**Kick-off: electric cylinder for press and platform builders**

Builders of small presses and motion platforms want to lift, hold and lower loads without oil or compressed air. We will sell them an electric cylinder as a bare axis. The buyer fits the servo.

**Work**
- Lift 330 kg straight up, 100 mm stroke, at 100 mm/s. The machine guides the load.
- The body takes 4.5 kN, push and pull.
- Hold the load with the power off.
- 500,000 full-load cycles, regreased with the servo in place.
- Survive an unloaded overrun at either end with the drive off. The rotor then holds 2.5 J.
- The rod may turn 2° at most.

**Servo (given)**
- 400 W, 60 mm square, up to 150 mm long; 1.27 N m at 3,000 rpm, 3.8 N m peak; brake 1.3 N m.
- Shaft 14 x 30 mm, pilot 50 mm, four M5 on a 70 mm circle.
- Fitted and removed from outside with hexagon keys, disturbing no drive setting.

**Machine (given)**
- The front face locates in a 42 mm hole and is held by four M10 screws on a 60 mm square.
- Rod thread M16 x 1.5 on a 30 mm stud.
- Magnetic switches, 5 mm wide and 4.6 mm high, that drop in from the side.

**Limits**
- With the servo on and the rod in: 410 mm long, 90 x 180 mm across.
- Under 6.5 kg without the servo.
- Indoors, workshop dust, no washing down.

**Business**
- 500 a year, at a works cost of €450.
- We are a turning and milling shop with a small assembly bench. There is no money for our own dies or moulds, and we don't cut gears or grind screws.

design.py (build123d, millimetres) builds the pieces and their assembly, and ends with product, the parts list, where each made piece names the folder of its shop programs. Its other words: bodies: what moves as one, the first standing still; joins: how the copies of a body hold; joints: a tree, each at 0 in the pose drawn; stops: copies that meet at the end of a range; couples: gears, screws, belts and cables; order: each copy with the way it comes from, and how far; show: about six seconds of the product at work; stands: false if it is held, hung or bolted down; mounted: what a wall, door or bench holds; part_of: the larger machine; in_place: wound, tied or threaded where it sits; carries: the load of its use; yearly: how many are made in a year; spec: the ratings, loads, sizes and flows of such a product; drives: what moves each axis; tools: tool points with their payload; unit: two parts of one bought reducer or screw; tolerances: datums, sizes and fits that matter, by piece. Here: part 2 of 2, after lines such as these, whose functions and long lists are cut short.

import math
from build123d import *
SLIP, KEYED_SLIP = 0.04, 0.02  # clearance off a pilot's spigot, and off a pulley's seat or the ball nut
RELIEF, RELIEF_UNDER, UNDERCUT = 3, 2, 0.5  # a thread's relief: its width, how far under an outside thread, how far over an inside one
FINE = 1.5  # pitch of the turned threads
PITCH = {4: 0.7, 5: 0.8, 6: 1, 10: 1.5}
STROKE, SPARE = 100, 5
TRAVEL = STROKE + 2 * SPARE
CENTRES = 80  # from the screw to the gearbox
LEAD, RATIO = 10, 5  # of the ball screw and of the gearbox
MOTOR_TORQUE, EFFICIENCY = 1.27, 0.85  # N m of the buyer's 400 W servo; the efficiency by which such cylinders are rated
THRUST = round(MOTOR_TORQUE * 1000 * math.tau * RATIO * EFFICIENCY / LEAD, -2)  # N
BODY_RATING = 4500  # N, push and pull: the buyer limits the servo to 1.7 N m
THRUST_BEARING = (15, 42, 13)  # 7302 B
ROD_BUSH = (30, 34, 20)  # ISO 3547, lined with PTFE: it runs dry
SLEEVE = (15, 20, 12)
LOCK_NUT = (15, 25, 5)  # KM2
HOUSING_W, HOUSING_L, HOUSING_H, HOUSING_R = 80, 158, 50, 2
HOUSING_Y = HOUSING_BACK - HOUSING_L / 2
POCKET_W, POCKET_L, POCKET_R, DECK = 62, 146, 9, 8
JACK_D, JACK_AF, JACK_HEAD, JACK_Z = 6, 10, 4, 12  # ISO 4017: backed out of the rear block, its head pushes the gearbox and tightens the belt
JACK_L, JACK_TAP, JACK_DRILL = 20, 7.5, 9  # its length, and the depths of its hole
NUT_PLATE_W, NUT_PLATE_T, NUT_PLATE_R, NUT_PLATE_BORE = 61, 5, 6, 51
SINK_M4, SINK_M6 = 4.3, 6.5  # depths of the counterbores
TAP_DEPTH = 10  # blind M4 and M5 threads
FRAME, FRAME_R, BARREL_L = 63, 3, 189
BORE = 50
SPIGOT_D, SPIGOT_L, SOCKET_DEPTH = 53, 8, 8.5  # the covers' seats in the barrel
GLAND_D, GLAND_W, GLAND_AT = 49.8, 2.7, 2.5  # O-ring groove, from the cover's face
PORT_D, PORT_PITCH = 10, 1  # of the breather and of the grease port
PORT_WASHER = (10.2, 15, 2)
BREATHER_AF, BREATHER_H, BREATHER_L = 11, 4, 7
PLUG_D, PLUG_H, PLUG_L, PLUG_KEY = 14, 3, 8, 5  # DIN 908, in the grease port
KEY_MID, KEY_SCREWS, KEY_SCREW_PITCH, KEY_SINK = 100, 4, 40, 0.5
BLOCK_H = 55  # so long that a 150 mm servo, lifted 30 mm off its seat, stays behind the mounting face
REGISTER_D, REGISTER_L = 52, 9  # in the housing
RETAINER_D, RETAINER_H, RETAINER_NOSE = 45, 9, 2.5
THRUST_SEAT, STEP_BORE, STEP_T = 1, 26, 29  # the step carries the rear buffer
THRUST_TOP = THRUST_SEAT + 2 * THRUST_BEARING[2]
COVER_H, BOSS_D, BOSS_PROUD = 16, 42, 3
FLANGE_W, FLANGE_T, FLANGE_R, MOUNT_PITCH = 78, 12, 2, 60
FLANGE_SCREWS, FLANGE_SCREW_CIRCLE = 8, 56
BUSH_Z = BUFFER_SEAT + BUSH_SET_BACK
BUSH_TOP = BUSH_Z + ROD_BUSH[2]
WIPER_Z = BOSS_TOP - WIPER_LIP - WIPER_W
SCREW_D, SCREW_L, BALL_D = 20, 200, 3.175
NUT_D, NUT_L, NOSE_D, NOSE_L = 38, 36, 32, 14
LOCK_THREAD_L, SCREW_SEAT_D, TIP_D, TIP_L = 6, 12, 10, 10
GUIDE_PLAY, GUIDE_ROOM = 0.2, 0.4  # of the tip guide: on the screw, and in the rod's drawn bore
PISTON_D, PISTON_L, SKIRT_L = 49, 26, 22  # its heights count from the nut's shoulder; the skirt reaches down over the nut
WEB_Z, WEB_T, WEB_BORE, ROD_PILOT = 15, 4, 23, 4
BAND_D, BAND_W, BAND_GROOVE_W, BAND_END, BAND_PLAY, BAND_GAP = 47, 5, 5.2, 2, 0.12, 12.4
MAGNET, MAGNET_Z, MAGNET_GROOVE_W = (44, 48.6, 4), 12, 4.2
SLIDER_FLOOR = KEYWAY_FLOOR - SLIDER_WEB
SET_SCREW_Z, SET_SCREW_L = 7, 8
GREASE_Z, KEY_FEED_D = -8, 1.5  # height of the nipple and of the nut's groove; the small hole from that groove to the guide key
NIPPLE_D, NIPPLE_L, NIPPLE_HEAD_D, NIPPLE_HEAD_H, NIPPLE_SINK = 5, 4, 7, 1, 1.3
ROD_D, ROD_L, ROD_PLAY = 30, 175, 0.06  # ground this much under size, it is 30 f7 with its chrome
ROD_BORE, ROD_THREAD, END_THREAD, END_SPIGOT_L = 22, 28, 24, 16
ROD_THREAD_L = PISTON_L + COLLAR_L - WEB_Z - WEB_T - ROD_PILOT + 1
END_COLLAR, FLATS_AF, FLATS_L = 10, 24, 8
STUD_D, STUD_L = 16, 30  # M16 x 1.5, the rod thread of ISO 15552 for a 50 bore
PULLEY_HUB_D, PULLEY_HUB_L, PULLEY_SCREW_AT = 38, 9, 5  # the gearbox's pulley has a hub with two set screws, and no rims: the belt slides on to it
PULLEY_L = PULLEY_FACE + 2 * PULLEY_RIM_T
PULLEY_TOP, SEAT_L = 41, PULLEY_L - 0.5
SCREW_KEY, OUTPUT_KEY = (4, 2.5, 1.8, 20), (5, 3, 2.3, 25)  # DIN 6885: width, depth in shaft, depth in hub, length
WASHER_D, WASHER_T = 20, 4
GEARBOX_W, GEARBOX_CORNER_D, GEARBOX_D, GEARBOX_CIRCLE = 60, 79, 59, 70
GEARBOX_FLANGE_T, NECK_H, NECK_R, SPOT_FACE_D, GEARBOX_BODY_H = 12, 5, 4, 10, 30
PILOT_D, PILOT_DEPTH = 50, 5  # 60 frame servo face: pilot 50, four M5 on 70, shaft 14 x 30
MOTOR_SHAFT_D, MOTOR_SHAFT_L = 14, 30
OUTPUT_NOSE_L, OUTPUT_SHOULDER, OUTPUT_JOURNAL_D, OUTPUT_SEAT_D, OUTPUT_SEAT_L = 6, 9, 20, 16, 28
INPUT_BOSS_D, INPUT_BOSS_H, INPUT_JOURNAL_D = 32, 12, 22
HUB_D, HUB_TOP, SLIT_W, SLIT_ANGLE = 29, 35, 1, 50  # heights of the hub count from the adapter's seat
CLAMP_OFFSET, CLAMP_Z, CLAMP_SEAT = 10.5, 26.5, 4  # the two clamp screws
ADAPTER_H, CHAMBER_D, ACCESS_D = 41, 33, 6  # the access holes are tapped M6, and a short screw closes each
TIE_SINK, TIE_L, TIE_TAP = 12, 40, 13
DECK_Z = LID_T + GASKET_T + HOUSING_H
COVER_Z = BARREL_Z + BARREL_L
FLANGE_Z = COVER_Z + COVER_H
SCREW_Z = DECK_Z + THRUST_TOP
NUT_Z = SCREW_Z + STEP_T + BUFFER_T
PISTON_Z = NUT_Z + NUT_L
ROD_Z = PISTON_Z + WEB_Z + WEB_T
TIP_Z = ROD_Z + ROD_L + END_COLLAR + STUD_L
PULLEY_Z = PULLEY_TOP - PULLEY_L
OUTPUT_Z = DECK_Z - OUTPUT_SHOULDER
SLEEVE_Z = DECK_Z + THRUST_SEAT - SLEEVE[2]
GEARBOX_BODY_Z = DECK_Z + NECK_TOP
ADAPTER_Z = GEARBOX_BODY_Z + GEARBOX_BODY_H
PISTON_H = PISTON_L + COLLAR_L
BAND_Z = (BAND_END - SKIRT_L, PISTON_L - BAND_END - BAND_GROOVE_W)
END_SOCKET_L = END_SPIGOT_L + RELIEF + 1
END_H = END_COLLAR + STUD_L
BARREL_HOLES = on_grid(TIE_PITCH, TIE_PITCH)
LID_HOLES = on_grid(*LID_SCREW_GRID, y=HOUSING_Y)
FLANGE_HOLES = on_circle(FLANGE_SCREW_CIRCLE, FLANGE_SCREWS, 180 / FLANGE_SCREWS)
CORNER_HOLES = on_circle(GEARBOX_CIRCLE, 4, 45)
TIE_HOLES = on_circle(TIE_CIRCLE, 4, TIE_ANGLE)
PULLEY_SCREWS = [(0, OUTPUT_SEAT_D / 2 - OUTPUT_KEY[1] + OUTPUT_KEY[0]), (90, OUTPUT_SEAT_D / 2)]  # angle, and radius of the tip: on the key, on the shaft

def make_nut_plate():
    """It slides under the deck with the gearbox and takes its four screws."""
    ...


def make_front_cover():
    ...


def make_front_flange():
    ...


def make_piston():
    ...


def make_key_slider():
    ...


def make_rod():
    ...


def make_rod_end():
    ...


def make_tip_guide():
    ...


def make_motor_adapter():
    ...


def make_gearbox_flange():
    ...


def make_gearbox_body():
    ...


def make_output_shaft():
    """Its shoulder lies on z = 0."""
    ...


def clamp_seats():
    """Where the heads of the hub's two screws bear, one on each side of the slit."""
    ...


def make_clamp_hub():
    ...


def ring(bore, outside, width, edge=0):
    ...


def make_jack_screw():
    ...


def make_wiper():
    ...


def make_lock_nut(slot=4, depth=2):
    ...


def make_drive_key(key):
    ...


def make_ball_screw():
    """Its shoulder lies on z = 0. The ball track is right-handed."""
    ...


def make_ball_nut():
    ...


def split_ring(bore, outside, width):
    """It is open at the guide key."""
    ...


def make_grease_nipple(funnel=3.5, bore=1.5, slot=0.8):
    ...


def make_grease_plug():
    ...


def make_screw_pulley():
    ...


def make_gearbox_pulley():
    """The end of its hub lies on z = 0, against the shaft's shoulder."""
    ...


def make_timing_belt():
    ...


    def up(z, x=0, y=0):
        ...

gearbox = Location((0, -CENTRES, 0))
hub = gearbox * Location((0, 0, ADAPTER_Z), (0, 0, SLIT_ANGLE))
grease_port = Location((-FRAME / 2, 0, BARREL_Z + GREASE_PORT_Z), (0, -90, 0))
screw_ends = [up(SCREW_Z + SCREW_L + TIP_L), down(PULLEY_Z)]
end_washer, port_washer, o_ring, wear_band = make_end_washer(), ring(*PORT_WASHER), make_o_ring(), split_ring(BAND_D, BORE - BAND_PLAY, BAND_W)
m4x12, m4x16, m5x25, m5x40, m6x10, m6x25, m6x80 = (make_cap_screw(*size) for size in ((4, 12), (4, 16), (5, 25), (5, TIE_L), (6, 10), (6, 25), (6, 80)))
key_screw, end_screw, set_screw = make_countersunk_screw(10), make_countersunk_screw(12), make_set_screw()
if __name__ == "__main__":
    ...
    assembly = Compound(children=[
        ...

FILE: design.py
        grease_port * up(PORT_WASHER[2]) * make_grease_plug(),  # Grease port plug-1
        up(COVER_Z) * make_front_cover(),  # Front cover-1
        *[up(FLANGE_Z - SINK_M6, x, y) * m6x25 for x, y in BARREL_HOLES],  # Front barrel screw
        up(COVER_Z + BUSH_Z) * ring(*ROD_BUSH, 0.4),  # Rod bush-1
        up(COVER_Z + WIPER_Z) * make_wiper(),  # Rod wiper-1
        up(FLANGE_Z) * make_front_flange(),  # Front flange-1
        *[up(FLANGE_Z + FLANGE_T - SINK_M4, x, y) * m4x16 for x, y in FLANGE_HOLES],  # Flange screw

        up(NUT_Z) * make_ball_nut(),  # Ball nut-1
        up(PISTON_Z) * make_piston(),  # Piston-1
        Location((NOSE_D / 2 + SET_SCREW_L, 0, PISTON_Z + SET_SCREW_Z), (0, 90, 0)) * set_screw,  # Nut set screw with thread lock-1
        Location((NIPPLE_SINK - PISTON_D / 2, 0, PISTON_Z + GREASE_Z), (0, -90, 0)) * make_grease_nipple(),  # Grease nipple-1
        *[up(PISTON_Z + z + (BAND_GROOVE_W - BAND_W) / 2) * wear_band for z in BAND_Z],  # Wear band
        Location((0, SLIDER_FLOOR, PISTON_Z + PISTON_L / 2), (-90, 0, 0)) * make_key_slider(),  # Key slider-1
        up(PISTON_Z + MAGNET_Z + (MAGNET_GROOVE_W - MAGNET[2]) / 2) * split_ring(*MAGNET),  # Ring magnet-1
        up(ROD_Z) * make_rod(),  # Rod-1
        up(ROD_Z + ROD_L) * make_rod_end(),  # Rod end-1

        up(SCREW_Z) * make_ball_screw(),  # Ball screw-1
        up(SCREW_Z + SCREW_L + GUIDE_PLAY / 2) * make_tip_guide(),  # Tip guide-1
        up(SLEEVE_Z) * ring(*SLEEVE, 0.3),  # Seal sleeve-1
        up(SLEEVE_Z - LOCK_NUT[2]) * make_lock_nut(),  # Lock nut-1
        Location((SCREW_SEAT_D / 2 - SCREW_KEY[1], 0, PULLEY_TOP - SEAT_L / 2), (0, 90, 0)) * make_drive_key(SCREW_KEY),  # Screw pulley key-1
        up(PULLEY_Z) * make_screw_pulley(),  # Screw pulley-1
        *[place * end_washer for place in screw_ends],  # End washer
        *[place * up(WASHER_T) * end_screw for place in screw_ends],  # End screw with thread lock
        up(PULLEY_TOP - PULLEY_L / 2, 0, -CENTRES / 2) * make_timing_belt(),  # Timing belt-1
        Location((0, GEARBOX_W / 2 - CENTRES + JACK_HEAD, DECK_Z + JACK_Z), (90, 0, 0)) * make_jack_screw(),  # Belt jack screw with thread lock-1

        gearbox * up(DECK_Z) * make_gearbox_flange(),  # Gearbox flange-1
        gearbox * up(GEARBOX_BODY_Z) * make_gearbox_body(),  # Gearbox body-1
        gearbox * up(OUTPUT_Z) * make_output_shaft(),  # Gearbox output shaft-1
        hub * make_clamp_hub(),  # Clamp hub-1
        *[hub * seat * m4x12 for seat in clamp_seats()],  # Clamp screw
        *[gearbox * up(DECK_Z + GEARBOX_FLANGE_T, x, y) * m5x25 for x, y in CORNER_HOLES],  # Gearbox screw
        gearbox * up(DECK_Z - DECK - NUT_PLATE_T) * make_nut_plate(),  # Nut plate-1
        gearbox * Location((OUTPUT_SEAT_D / 2 - OUTPUT_KEY[1], 0, OUTPUT_Z - OUTPUT_SEAT_L / 2), (0, 90, 0)) * make_drive_key(OUTPUT_KEY),  # Gearbox pulley key-1
        gearbox * up(OUTPUT_Z) * make_gearbox_pulley(),  # Gearbox pulley-1
        *[gearbox * Rot(0, 0, turn) * Location((tip + SET_SCREW_L, 0, OUTPUT_Z - PULLEY_SCREW_AT), (0, 90, 0)) * set_screw for turn, tip in PULLEY_SCREWS],  # Pulley set screw with thread lock
        gearbox * up(ADAPTER_Z) * make_motor_adapter(),  # Motor adapter-1
        *[gearbox * up(ADAPTER_Z + ADAPTER_H - TIE_SINK, x, y) * m5x40 for x, y in TIE_HOLES],  # Tie screw
        *[gearbox * Location((side * GEARBOX_W / 2, -side * CLAMP_OFFSET, ADAPTER_Z + CLAMP_Z), (0, side * 90, 0)) * m6x10 for side in (1, -1)],  # Clamp hole plug
    ])


# ---------------------------------------------------------------- product
def copies(name, count):
    return [f"{name}-{k + 1}" for k in range(count)]


def thread(male, d, pitch, z0, z1):
    return {"male": male, "d": d, "pitch": pitch, "from": [0, 0, z0], "to": [0, 0, z1]}


def tapped_hole(d, start, end):
    return {"male": False, "d": d, "pitch": PITCH[d], "from": list(start), "to": list(end)}


def made(name, material, finish, *threads):
    return {name: {"folder": name.lower().replace(" ", "_"), "material": material, "finish": finish, **({"threads": list(threads)} if threads else {})}}


def bought(name, material, finish, grams, **more):
    return {"bought": name, "material": material, "finish": finish, "grams": grams, **more}


def put(names, way, travel):
    return {"put": [names] if isinstance(names, str) else names, "from": way, "travel": travel}


def first(name):
    return {"put": [name]}


def bearing(name, k=1):
    return [f"{name} outer ring-{k}", f"{name} inner ring-{k}"]


def on_skin(d, z):
    return [d / 2, 0, z]


def drawing(face, register, *fits):
    """The face that a piece seats on, its register, and the seats that run true to them: diameter, height, band."""
    return {"general": "ISO 2768-mK", "datums": [on_skin(*face), on_skin(*register)],
            "features": [{"at": on_skin(d, z), "size": band, "position": 0.05, "ra": 0.8} for d, z, band in fits]}


ABOVE, BELOW, FRONT, BACK, RIGHT, LEFT = [0, 0, 1], [0, 0, -1], [0, -1, 0], [0, 1, 0], [1, 0, 0], [-1, 0, 0]
CLAMP_WAY = [-math.sin(math.radians(SLIT_ANGLE)), math.cos(math.radians(SLIT_ANGLE)), 0]
ALUMINIUM, BLACK = "aluminium 6061-T6", "#26282c anodised aluminium"
BALL_SCREW = f"ball screw and nut {SCREW_D} x {LEAD}, rolled C7, thread {SCREW_L} long, ends machined, flangeless nut {NUT_D} g6 with lube groove and M32 x 1.5 nose, 11 kN"
THRUST_NAME = "angular contact ball bearing 7302 B, 15 x 42 x 13, for universal pairing, 13 kN"
GEARBOX = f"planetary gearbox, 60 frame, one stage {RATIO}:1, keyed shaft {OUTPUT_SEAT_D} x {OUTPUT_SEAT_L}, clamp hub {MOTOR_SHAFT_D}, greased for life, 40 N m, 1.2 kN radial"
GEARBOX_PARTS = ["Gearbox flange-1", "Gearbox body-1", "Gearbox output shaft-1", "Clamp hub-1"]
INPUT_RANGE = TRAVEL / LEAD * RATIO * 360
SCREW_END = PULLEY_TOP - SEAT_L - SCREW_Z

# The cylinder has no electric part: motor, brake, encoder and slot switches are the buyer's, and their leads run outside.
# Greasing, with the motor on: draw the rod in, take out the side plug and set a pointed nozzle on the piston's nipple. The grease runs
# round the nut's groove, which the skirt closes, into the ball track, and through the small hole to the key and its slider.
product = {
    "name": "Folded servo electric cylinder with planetary gearbox, a bare linear axis",
    "yearly": 500,
    "pieces": {
        **made("Belt housing", ALUMINIUM, BLACK),
        **made("Housing lid", ALUMINIUM, BLACK),
        **made("Lid gasket", "rubber NBR", "black rubber"),
        **made("Nut plate", "mild steel S235", "zinc steel"),
        **made("Rear block", ALUMINIUM, BLACK, thread(False, RETAINER_D, FINE, -REGISTER_L, THRUST_SEAT - RELIEF)),
        **made("Bearing retainer", "steel C45", "blackened steel", thread(True, RETAINER_D, FINE, 0, RETAINER_H - RETAINER_NOSE)),
        **made("Barrel", "aluminium 6063-T6", "aluminium"),
        **made("Guide key", "steel C45", "bright steel"),
        **made("Front cover", ALUMINIUM, BLACK),
        **made("Front flange", ALUMINIUM, BLACK),
        **made("Rear buffer", "rubber NBR", "black rubber"),
        **made("Front buffer", "rubber NBR", "black rubber"),
        **made("Piston", ALUMINIUM, "aluminium", thread(False, NOSE_D, FINE, 0, WEB_Z - RELIEF), thread(False, ROD_THREAD, FINE, WEB_Z + WEB_T + RELIEF, PISTON_H - ROD_PILOT)),
        **made("Key slider", "phosphor bronze", "bronze"),
        **made("Rod", "steel C45", "chrome", thread(True, ROD_THREAD, FINE, 0, ROD_THREAD_L - RELIEF), thread(False, END_THREAD, FINE, ROD_L - END_SOCKET_L + RELIEF, ROD_L)),
        **made("Rod end", "steel C45", "zinc steel", thread(True, END_THREAD, FINE, -END_SPIGOT_L, -RELIEF), thread(True, STUD_D, FINE, END_COLLAR + RELIEF, END_H)),
        **made("Tip guide", "acetal (POM)", "white plastic"),
        **made("End washer", "free-cutting steel 11SMnPb30", "blackened steel"),
        **made("Motor adapter", ALUMINIUM, "#0c8fc4 anodised aluminium"),
        "Gearbox flange": bought(GEARBOX, "aluminium 6061", "aluminium", 165),
        "Gearbox body": bought(GEARBOX, "alloy steel", "nickel", 425, threads=[
            tapped_hole(5, (x, y, GEARBOX_BODY_H), (x, y, GEARBOX_BODY_H - TIE_TAP)) for x, y in TIE_HOLES]),
        "Gearbox output shaft": bought(GEARBOX, "alloy steel", "bright steel", 290),
        "Clamp hub": bought(GEARBOX, "alloy steel", "blackened steel", 130, threads=[
            tapped_hole(4, (side * CLAMP_OFFSET, -side * SLIT_W / 2, CLAMP_Z), (side * CLAMP_OFFSET, -side * HUB_D / 3, CLAMP_Z)) for side in (1, -1)]),
        "Ball screw": bought(BALL_SCREW, "bearing steel", "bright steel", 547, threads=[
            thread(True, THRUST_BEARING[0], 1, PULLEY_TOP - SCREW_Z, PULLEY_TOP - SCREW_Z + LOCK_THREAD_L + 0.5),
            thread(False, 4, PITCH[4], SCREW_END, SCREW_END + TAP_DEPTH), thread(False, 4, PITCH[4], SCREW_L + TIP_L, SCREW_L + TIP_L - TAP_DEPTH)]),
        "Ball nut": bought(BALL_SCREW, "bearing steel", "grey steel", 260, threads=[thread(True, NOSE_D, FINE, NUT_L + 2, NUT_L + NOSE_L)]),
        "Thrust bearing outer ring": bought(THRUST_NAME, "bearing steel", "bright steel", 58),
        "Thrust bearing inner ring": bought(THRUST_NAME, "bearing steel", "bright steel", 22),
        "Rod bush": bought("wrapped composite bush 30 x 34 x 20", "mild steel strip with sintered bronze and PTFE lining", "tin-plated steel", 30),
        "Screw pulley": bought("timing pulley 5GT, 5 mm pitch, 30 teeth, 25 mm belt, flanged, bore 12, keyway", "aluminium 6061", "aluminium", 119),
        "Gearbox pulley": bought("timing pulley 5GT, 5 mm pitch, 30 teeth, 25 mm belt, no flanges, hub, bore 16, keyway", "aluminium 6061", "aluminium", 125, threads=[
            tapped_hole(4, (PULLEY_HUB_D / 2, 0, -PULLEY_SCREW_AT), (OUTPUT_SEAT_D / 2 + OUTPUT_KEY[2], 0, -PULLEY_SCREW_AT)),
            tapped_hole(4, (0, PULLEY_HUB_D / 2, -PULLEY_SCREW_AT), (0, OUTPUT_SEAT_D / 2, -PULLEY_SCREW_AT))]),
        "Timing belt": bought("timing belt 5GT, 5 mm pitch, high torque, 25 wide, endless, 310 long, 62 teeth", "rubber", "black rubber", 31, flexible=True),
        "Screw pulley key": bought("parallel key DIN6885 A 4 x 4 x 20, steel C45", "steel C45", "bright steel", 2.4),
        "Gearbox pulley key": bought("parallel key DIN6885 A 5 x 5 x 25, steel C45", "steel C45", "bright steel", 4.7),
        "Screw seal": bought("rotary shaft seal 20 x 30 x 5, type A, nbr", "rubber", "black rubber", 4),
        "Rod wiper": bought("rod wiper 30 x 38 x 4/6, nbr", "rubber", "black rubber", 2),
        "Cover O-ring": {"bought": "ORING 49.5x2", "material": "rubber NBR"},
        "Seal sleeve": bought("hardened and ground inner ring IR 15 x 20 x 12", "bearing steel", "bright steel", 12),
        "Lock nut": bought("bearing lock nut KM2, M15 x 1, with thread lock", "steel", "blackened steel", 10, threads=[thread(False, LOCK_NUT[0], 1, 0, LOCK_NUT[2])]),
        "Wear band": bought("bronze-filled PTFE guide ring 50 x 47 x 5, split", "PTFE", "brown plastic", 3, flexible=True),
        "Ring magnet": bought("rubber-bonded piston magnet for a 50 bore, 48.6 x 44 x 4, magnetised along, split", "rubber NBR with magnet powder", "dark brown rubber", 5, flexible=True),
        "Breather": bought("breather plug M10 x 1, hexagon 11, with sintered filter", "brass", "nickel", 7, threads=[thread(True, PORT_D, PORT_PITCH, 0, -BREATHER_L)]),
        "Grease port plug": bought("screw plug DIN908 M10x1, steel, hexagon socket 5", "mild steel S235", "zinc steel", 7.3, threads=[thread(True, PORT_D, PORT_PITCH, 0, -PLUG_L)]),
        "Port washer": bought("nylon sealing washer 10.2 x 15 x 2", "PA6", "black plastic", 0.2),
        "Grease nipple": bought("flush funnel grease nipple M5, DIN 3405 D, with check ball", "steel", "zinc steel", 0.7, threads=[thread(True, NIPPLE_D, PITCH[NIPPLE_D], 0, -NIPPLE_L)]),
        "Lid screw": {"bought": "ISO4762 M4x12", "finish": "blackened steel"},
        "Clamp screw": {"bought": "ISO4762 M4x12", "finish": "blackened steel"},
        "Clamp hole plug": {"bought": "ISO4762 M6x10", "finish": "blackened steel"},
        "Flange screw": {"bought": "ISO4762 M4x16", "finish": "bright steel"},
        "Tie screw": {"bought": f"ISO4762 M5x{TIE_L}", "finish": "blackened steel"},
        "Gearbox screw": {"bought": "ISO4762 M5x25", "finish": "bright steel"},
        "Front barrel screw": {"bought": "ISO4762 M6x25", "finish": "blackened steel"},
        "Rear barrel screw": {"bought": "ISO4762 M6x80", "finish": "blackened steel"},
        "Key screw with thread lock": {"bought": "ISO10642 M4x10", "finish": "bright steel"},
        "End screw with thread lock": {"bought": "ISO10642 M4x12", "finish": "blackened steel"},
        "Nut set screw with thread lock": {"bought": f"ISO4026 M4x{SET_SCREW_L}", "finish": "blackened steel"},
        "Pulley set screw with thread lock": {"bought": f"ISO4026 M4x{SET_SCREW_L}", "finish": "blackened steel"},
        "Belt jack screw with thread lock": {"bought": f"ISO4017 M{JACK_D}x{JACK_L}", "finish": "bright steel"},
    },
    "bodies": {
        "frame": ["Belt housing-1"],
        "input": ["Clamp hub-1", *copies("Clamp screw", 2)],
        "carrier": ["Gearbox output shaft-1", "Gearbox pulley key-1", "Gearbox pulley-1", *copies("Pulley set screw with thread lock", 2)],
        "screw": ["Ball screw-1", *copies("Thrust bearing inner ring", 2), "Seal sleeve-1", "Lock nut-1", "Screw pulley key-1", "Screw pulley-1", "Tip guide-1",
                  *copies("End washer", 2), *copies("End screw with thread lock", 2)],
        "rod": ["Rod-1", "Rod end-1", "Piston-1", "Ball nut-1", "Nut set screw with thread lock-1", "Grease nipple-1", *copies("Wear band", 2), "Key slider-1", "Ring magnet-1"],
    },
    "joins": [
        ["Rod bush-1", "Front cover-1", "press"], ["Screw seal-1", "Bearing retainer-1", "press"],
        ["Rear buffer-1", "Rear block-1", "snap"], ["Front buffer-1", "Front cover-1", "snap"],
        # These three are screwed home with thread lock
        ["Bearing retainer-1", "Rear block-1", "glue"], ["Rod-1", "Piston-1", "glue"], ["Rod end-1", "Rod-1", "glue"],
    ],
    "joints": [
        {"name": "input", "type": "hinge", "on": "frame", "moves": "input", "at": [0, -CENTRES, ADAPTER_Z], "axis": BELOW, "range": [0, INPUT_RANGE]},
        {"name": "carrier", "type": "hinge", "on": "frame", "moves": "carrier", "at": [0, -CENTRES, DECK_Z + GEARBOX_FLANGE_T / 2], "axis": BELOW},
        {"name": "screw", "type": "hinge", "on": "frame", "moves": "screw", "at": [0, 0, SCREW_Z - THRUST_BEARING[2]], "axis": BELOW},
        {"name": "stroke", "type": "slide", "on": "frame", "moves": "rod", "at": [0, 0, COVER_Z], "axis": ABOVE, "range": [0, TRAVEL]},
    ],
    "stops": [{"joint": "stroke", "at": 0, "between": ["Ball nut-1", "Rear buffer-1"]}, {"joint": "stroke", "at": TRAVEL, "between": ["Piston-1", "Front buffer-1"]}],
    "couples": [
        {"follows": "carrier", "drive": "input", "ratio": 1 / RATIO, "between": ["Gearbox output shaft-1", "Clamp hub-1"], "unit": True},
        {"follows": "screw", "drive": "carrier", "between": ["Screw pulley-1", "Gearbox pulley-1"], "belt": "Timing belt-1"},
        # The ball screw runs back under load: the servo's brake holds the rod. With no motor the nut rests on its buffer.
        {"follows": "stroke", "drive": "screw", "ratio": LEAD / 360, "between": ["Ball nut-1", "Ball screw-1"], "unit": True},
    ],
    "drives": [],  # a bare axis: the buyer fits the motor
    "stands": False,  # at work it is bolted on by its flange
    "mounted": ["Front flange-1"],
    "part_of": "press or motion platform, whose builder fits the servo motor",
    "tools": [{"on": "Rod end-1", "at": [0, 0, TIP_Z], "payload_kg": 330}],
    "carries": [{"on": ["Rod end-1"], "newtons": THRUST}],
    "order": [
        {"group": "gearbox", "steps": [
            {"put": GEARBOX_PARTS}, put("Clamp screw-1", CLAMP_WAY, 30), put("Clamp screw-2", [-v for v in CLAMP_WAY], 30),
            put("Gearbox pulley key-1", RIGHT, 15), put("Gearbox pulley-1", BELOW, 35),
            put("Pulley set screw with thread lock-1", RIGHT, 15), put("Pulley set screw with thread lock-2", BACK, 15)]},
        {"group": "piston", "steps": [
            first("Piston-1"), put("Grease nipple-1", LEFT, 15), {"put": ["Ring magnet-1"], "in_place": "opened"}, put("Wear band-1", BELOW, 15), put("Wear band-2", ABOVE, 25)]},
        # Rod and rod end are tightened together, to 40 N m, between the flats of the rod end and of the piston: no tool grips the chrome, and the slider is not yet in.
        {"group": "spindle", "steps": [
            {"put": ["Ball screw-1", "Ball nut-1"]}, put("@piston", ABOVE, 175), put("Nut set screw with thread lock-1", RIGHT, 15), put("Tip guide-1", ABOVE, 20),
            put("End washer-1", ABOVE, 10), put("End screw with thread lock-1", ABOVE, 20), put("Rod-1", ABOVE, 135), put("Rod end-1", ABOVE, 25), put("Key slider-1", BACK, 15)]},
        {"group": "retainer", "steps": [first("Bearing retainer-1"), put("Screw seal-1", ABOVE, 15)]},
        {"group": "barrel", "steps": [
            first("Barrel-1"), put("Guide key-1", ABOVE, 175), put(copies("Key screw with thread lock", KEY_SCREWS), BACK, 20),
            put("Port washer-1", FRONT, 10), put("Breather-1", FRONT, 15), put("Port washer-2", LEFT, 10), put("Grease port plug-1", LEFT, 15)]},
        {"group": "cover", "steps": [
            first("Front cover-1"), put("Rod bush-1", BELOW, 40), put("Front buffer-1", BELOW, 15), put("Rod wiper-1", ABOVE, 15), put("Cover O-ring-2", BELOW, 15)]},
        # The endless belt is hung on the flanged pulley
        {"group": "belt", "steps": [first("Screw pulley-1"), {"put": ["Timing belt-1"], "in_place": "wound"}]},
        {"group": "lid", "steps": [first("Housing lid-1"), put("Lid gasket-1", ABOVE, 15)]},
        first("Rear block-1"), put(bearing("Thrust bearing", 2), BELOW, 45), put(bearing("Thrust bearing", 1), BELOW, 30), put("@retainer", BELOW, 20),
        put("Rear buffer-1", ABOVE, 15), put("Cover O-ring-1", ABOVE, 15), put("@spindle", ABOVE, 120), put("Seal sleeve-1", BELOW, 55), put("Lock nut-1", BELOW, 45),
        put("Screw pulley key-1", RIGHT, 15), put("@barrel", ABOVE, 285), put("Belt housing-1", BELOW, 55), put(copies("Rear barrel screw", 4), BELOW, 130),
        put("@cover", ABOVE, 105), put(copies("Front barrel screw", 4), ABOVE, 70), put("Front flange-1", ABOVE, 80), put(copies("Flange screw", FLANGE_SCREWS), ABOVE, 45),
        put("Belt jack screw with thread lock-1", FRONT, 15), put("@gearbox", ABOVE, 65), put("Nut plate-1", BELOW, 50), put(copies("Gearbox screw", 4), ABOVE, 70),
        # The belt slides on to the plain pulley with the gearbox pushed in. Then the jack screw sets its tension, and the four gearbox screws are drawn tight.
        put("@belt", BELOW, 45), put("End washer-2", BELOW, 15), put("End screw with thread lock-2", BELOW, 25),
        put("@lid", BELOW, 15), put(copies("Lid screw", len(LID_HOLES)), BELOW, 25), put("Motor adapter-1", ABOVE, 45), put(copies("Tie screw", 4), ABOVE, 60),
        put("Clamp hole plug-1", RIGHT, 15), put("Clamp hole plug-2", LEFT, 15),
    ],
    "show": [
        {"move": {"input": INPUT_RANGE * (STROKE + SPARE) / TRAVEL}, "seconds": 2.5},
        {"move": {"input": INPUT_RANGE / 2}, "seconds": 1.5},
        {"move": {"input": 0}, "seconds": 2},
    ],
    "tolerances": {
        "Belt housing": drawing((REGISTER_D + 8, HOUSING_H), (REGISTER_D, HOUSING_H - DECK / 2), (REGISTER_D, HOUSING_H - DECK / 2, "H7")),
        "Rear block": drawing((FRAME - 4, 0), (REGISTER_D - SLIP, -REGISTER_L / 2), (REGISTER_D - SLIP, -REGISTER_L / 2, "h7"),
                              (THRUST_BEARING[1], THRUST_TOP / 2, "H7"), (SPIGOT_D - SLIP, BLOCK_H + GLAND_AT / 2, "h7"), (GLAND_D, BLOCK_H + GLAND_AT + GLAND_W / 2, "h9")),
        "Barrel": {"general": "ISO 2768-mK", "features": [{"at": on_skin(BORE, BARREL_L / 2), "size": "H11"},
                                                          *[{"at": on_skin(SPIGOT_D, z), "size": "H7", "ra": 0.8} for z in (SOCKET_DEPTH / 2, BARREL_L - SOCKET_DEPTH / 2)]]},
        "Front cover": drawing((FRAME - 4, 0), (SPIGOT_D - SLIP, -GLAND_AT / 2), (SPIGOT_D - SLIP, -GLAND_AT / 2, "h7"), (GLAND_D, -GLAND_AT - GLAND_W / 2, "h9"),
                               (ROD_BUSH[1], BUSH_TOP / 2, "H7"), (BOSS_D - SLIP, COVER_H + FLANGE_T / 2, "h7")),
        "Front flange": drawing((FLANGE_W - 4, 0), (BOSS_D, FLANGE_T / 2), (BOSS_D, FLANGE_T / 2, "H7")),
        "Piston": drawing((NUT_D - 2, 0), (NUT_D, GREASE_Z / 2), (NUT_D, GREASE_Z / 2, "H7"), (ROD_D, PISTON_H - ROD_PILOT / 2, "H7"),
                          *[(BAND_D, z + BAND_GROOVE_W / 2, "h8") for z in BAND_Z]),
        "Rod": {"general": "ISO 2768-mK", "features": [{"at": on_skin(ROD_D - ROD_PLAY, ROD_L / 2), "size": "js6", "ra": 0.3}]},  # before the chrome
        "Rod end": {"general": "ISO 2768-mK", "features": [{"at": on_skin(ROD_D - ROD_PLAY, (END_COLLAR - FLATS_L) / 2), "size": "h9"}]},  # the bush passes over it
        "Tip guide": {"general": "ISO 2768-mK", "features": [{"at": on_skin(ROD_BORE - GUIDE_ROOM, TIP_L / 2), "size": "h11"}, {"at": on_skin(TIP_D + GUIDE_PLAY, TIP_L / 2), "size": "H11"}]},
        "Key slider": {"general": "ISO 2768-fK"},
        "Motor adapter": drawing((GEARBOX_D - 4, 0), (INPUT_BOSS_D, INPUT_BOSS_H / 2), (INPUT_BOSS_D, INPUT_BOSS_H / 2, "H7"), (PILOT_D, ADAPTER_H - PILOT_DEPTH / 2, "H7")),
    },
    "spec": {
        "grams": 5700,
        "size": [HOUSING_W, HOUSING_L / 2 - HOUSING_Y + FLANGE_W / 2, TIP_Z],
        "work": [{"drive": "input", "by": "motor", "out": "stroke", "travel": TRAVEL, "newtons": THRUST, "rated": MOTOR_TORQUE * 1000}],
        "loads": [{"on": "Rod end-1", "newtons": BODY_RATING, "way": BELOW}],
        "mates": [["Rod end-1", "M16x1.5"], ["Motor adapter-1", f"PCD {GEARBOX_CIRCLE}"], ["Front flange-1", f"holes {MOUNT_PITCH}"]],
    },
}
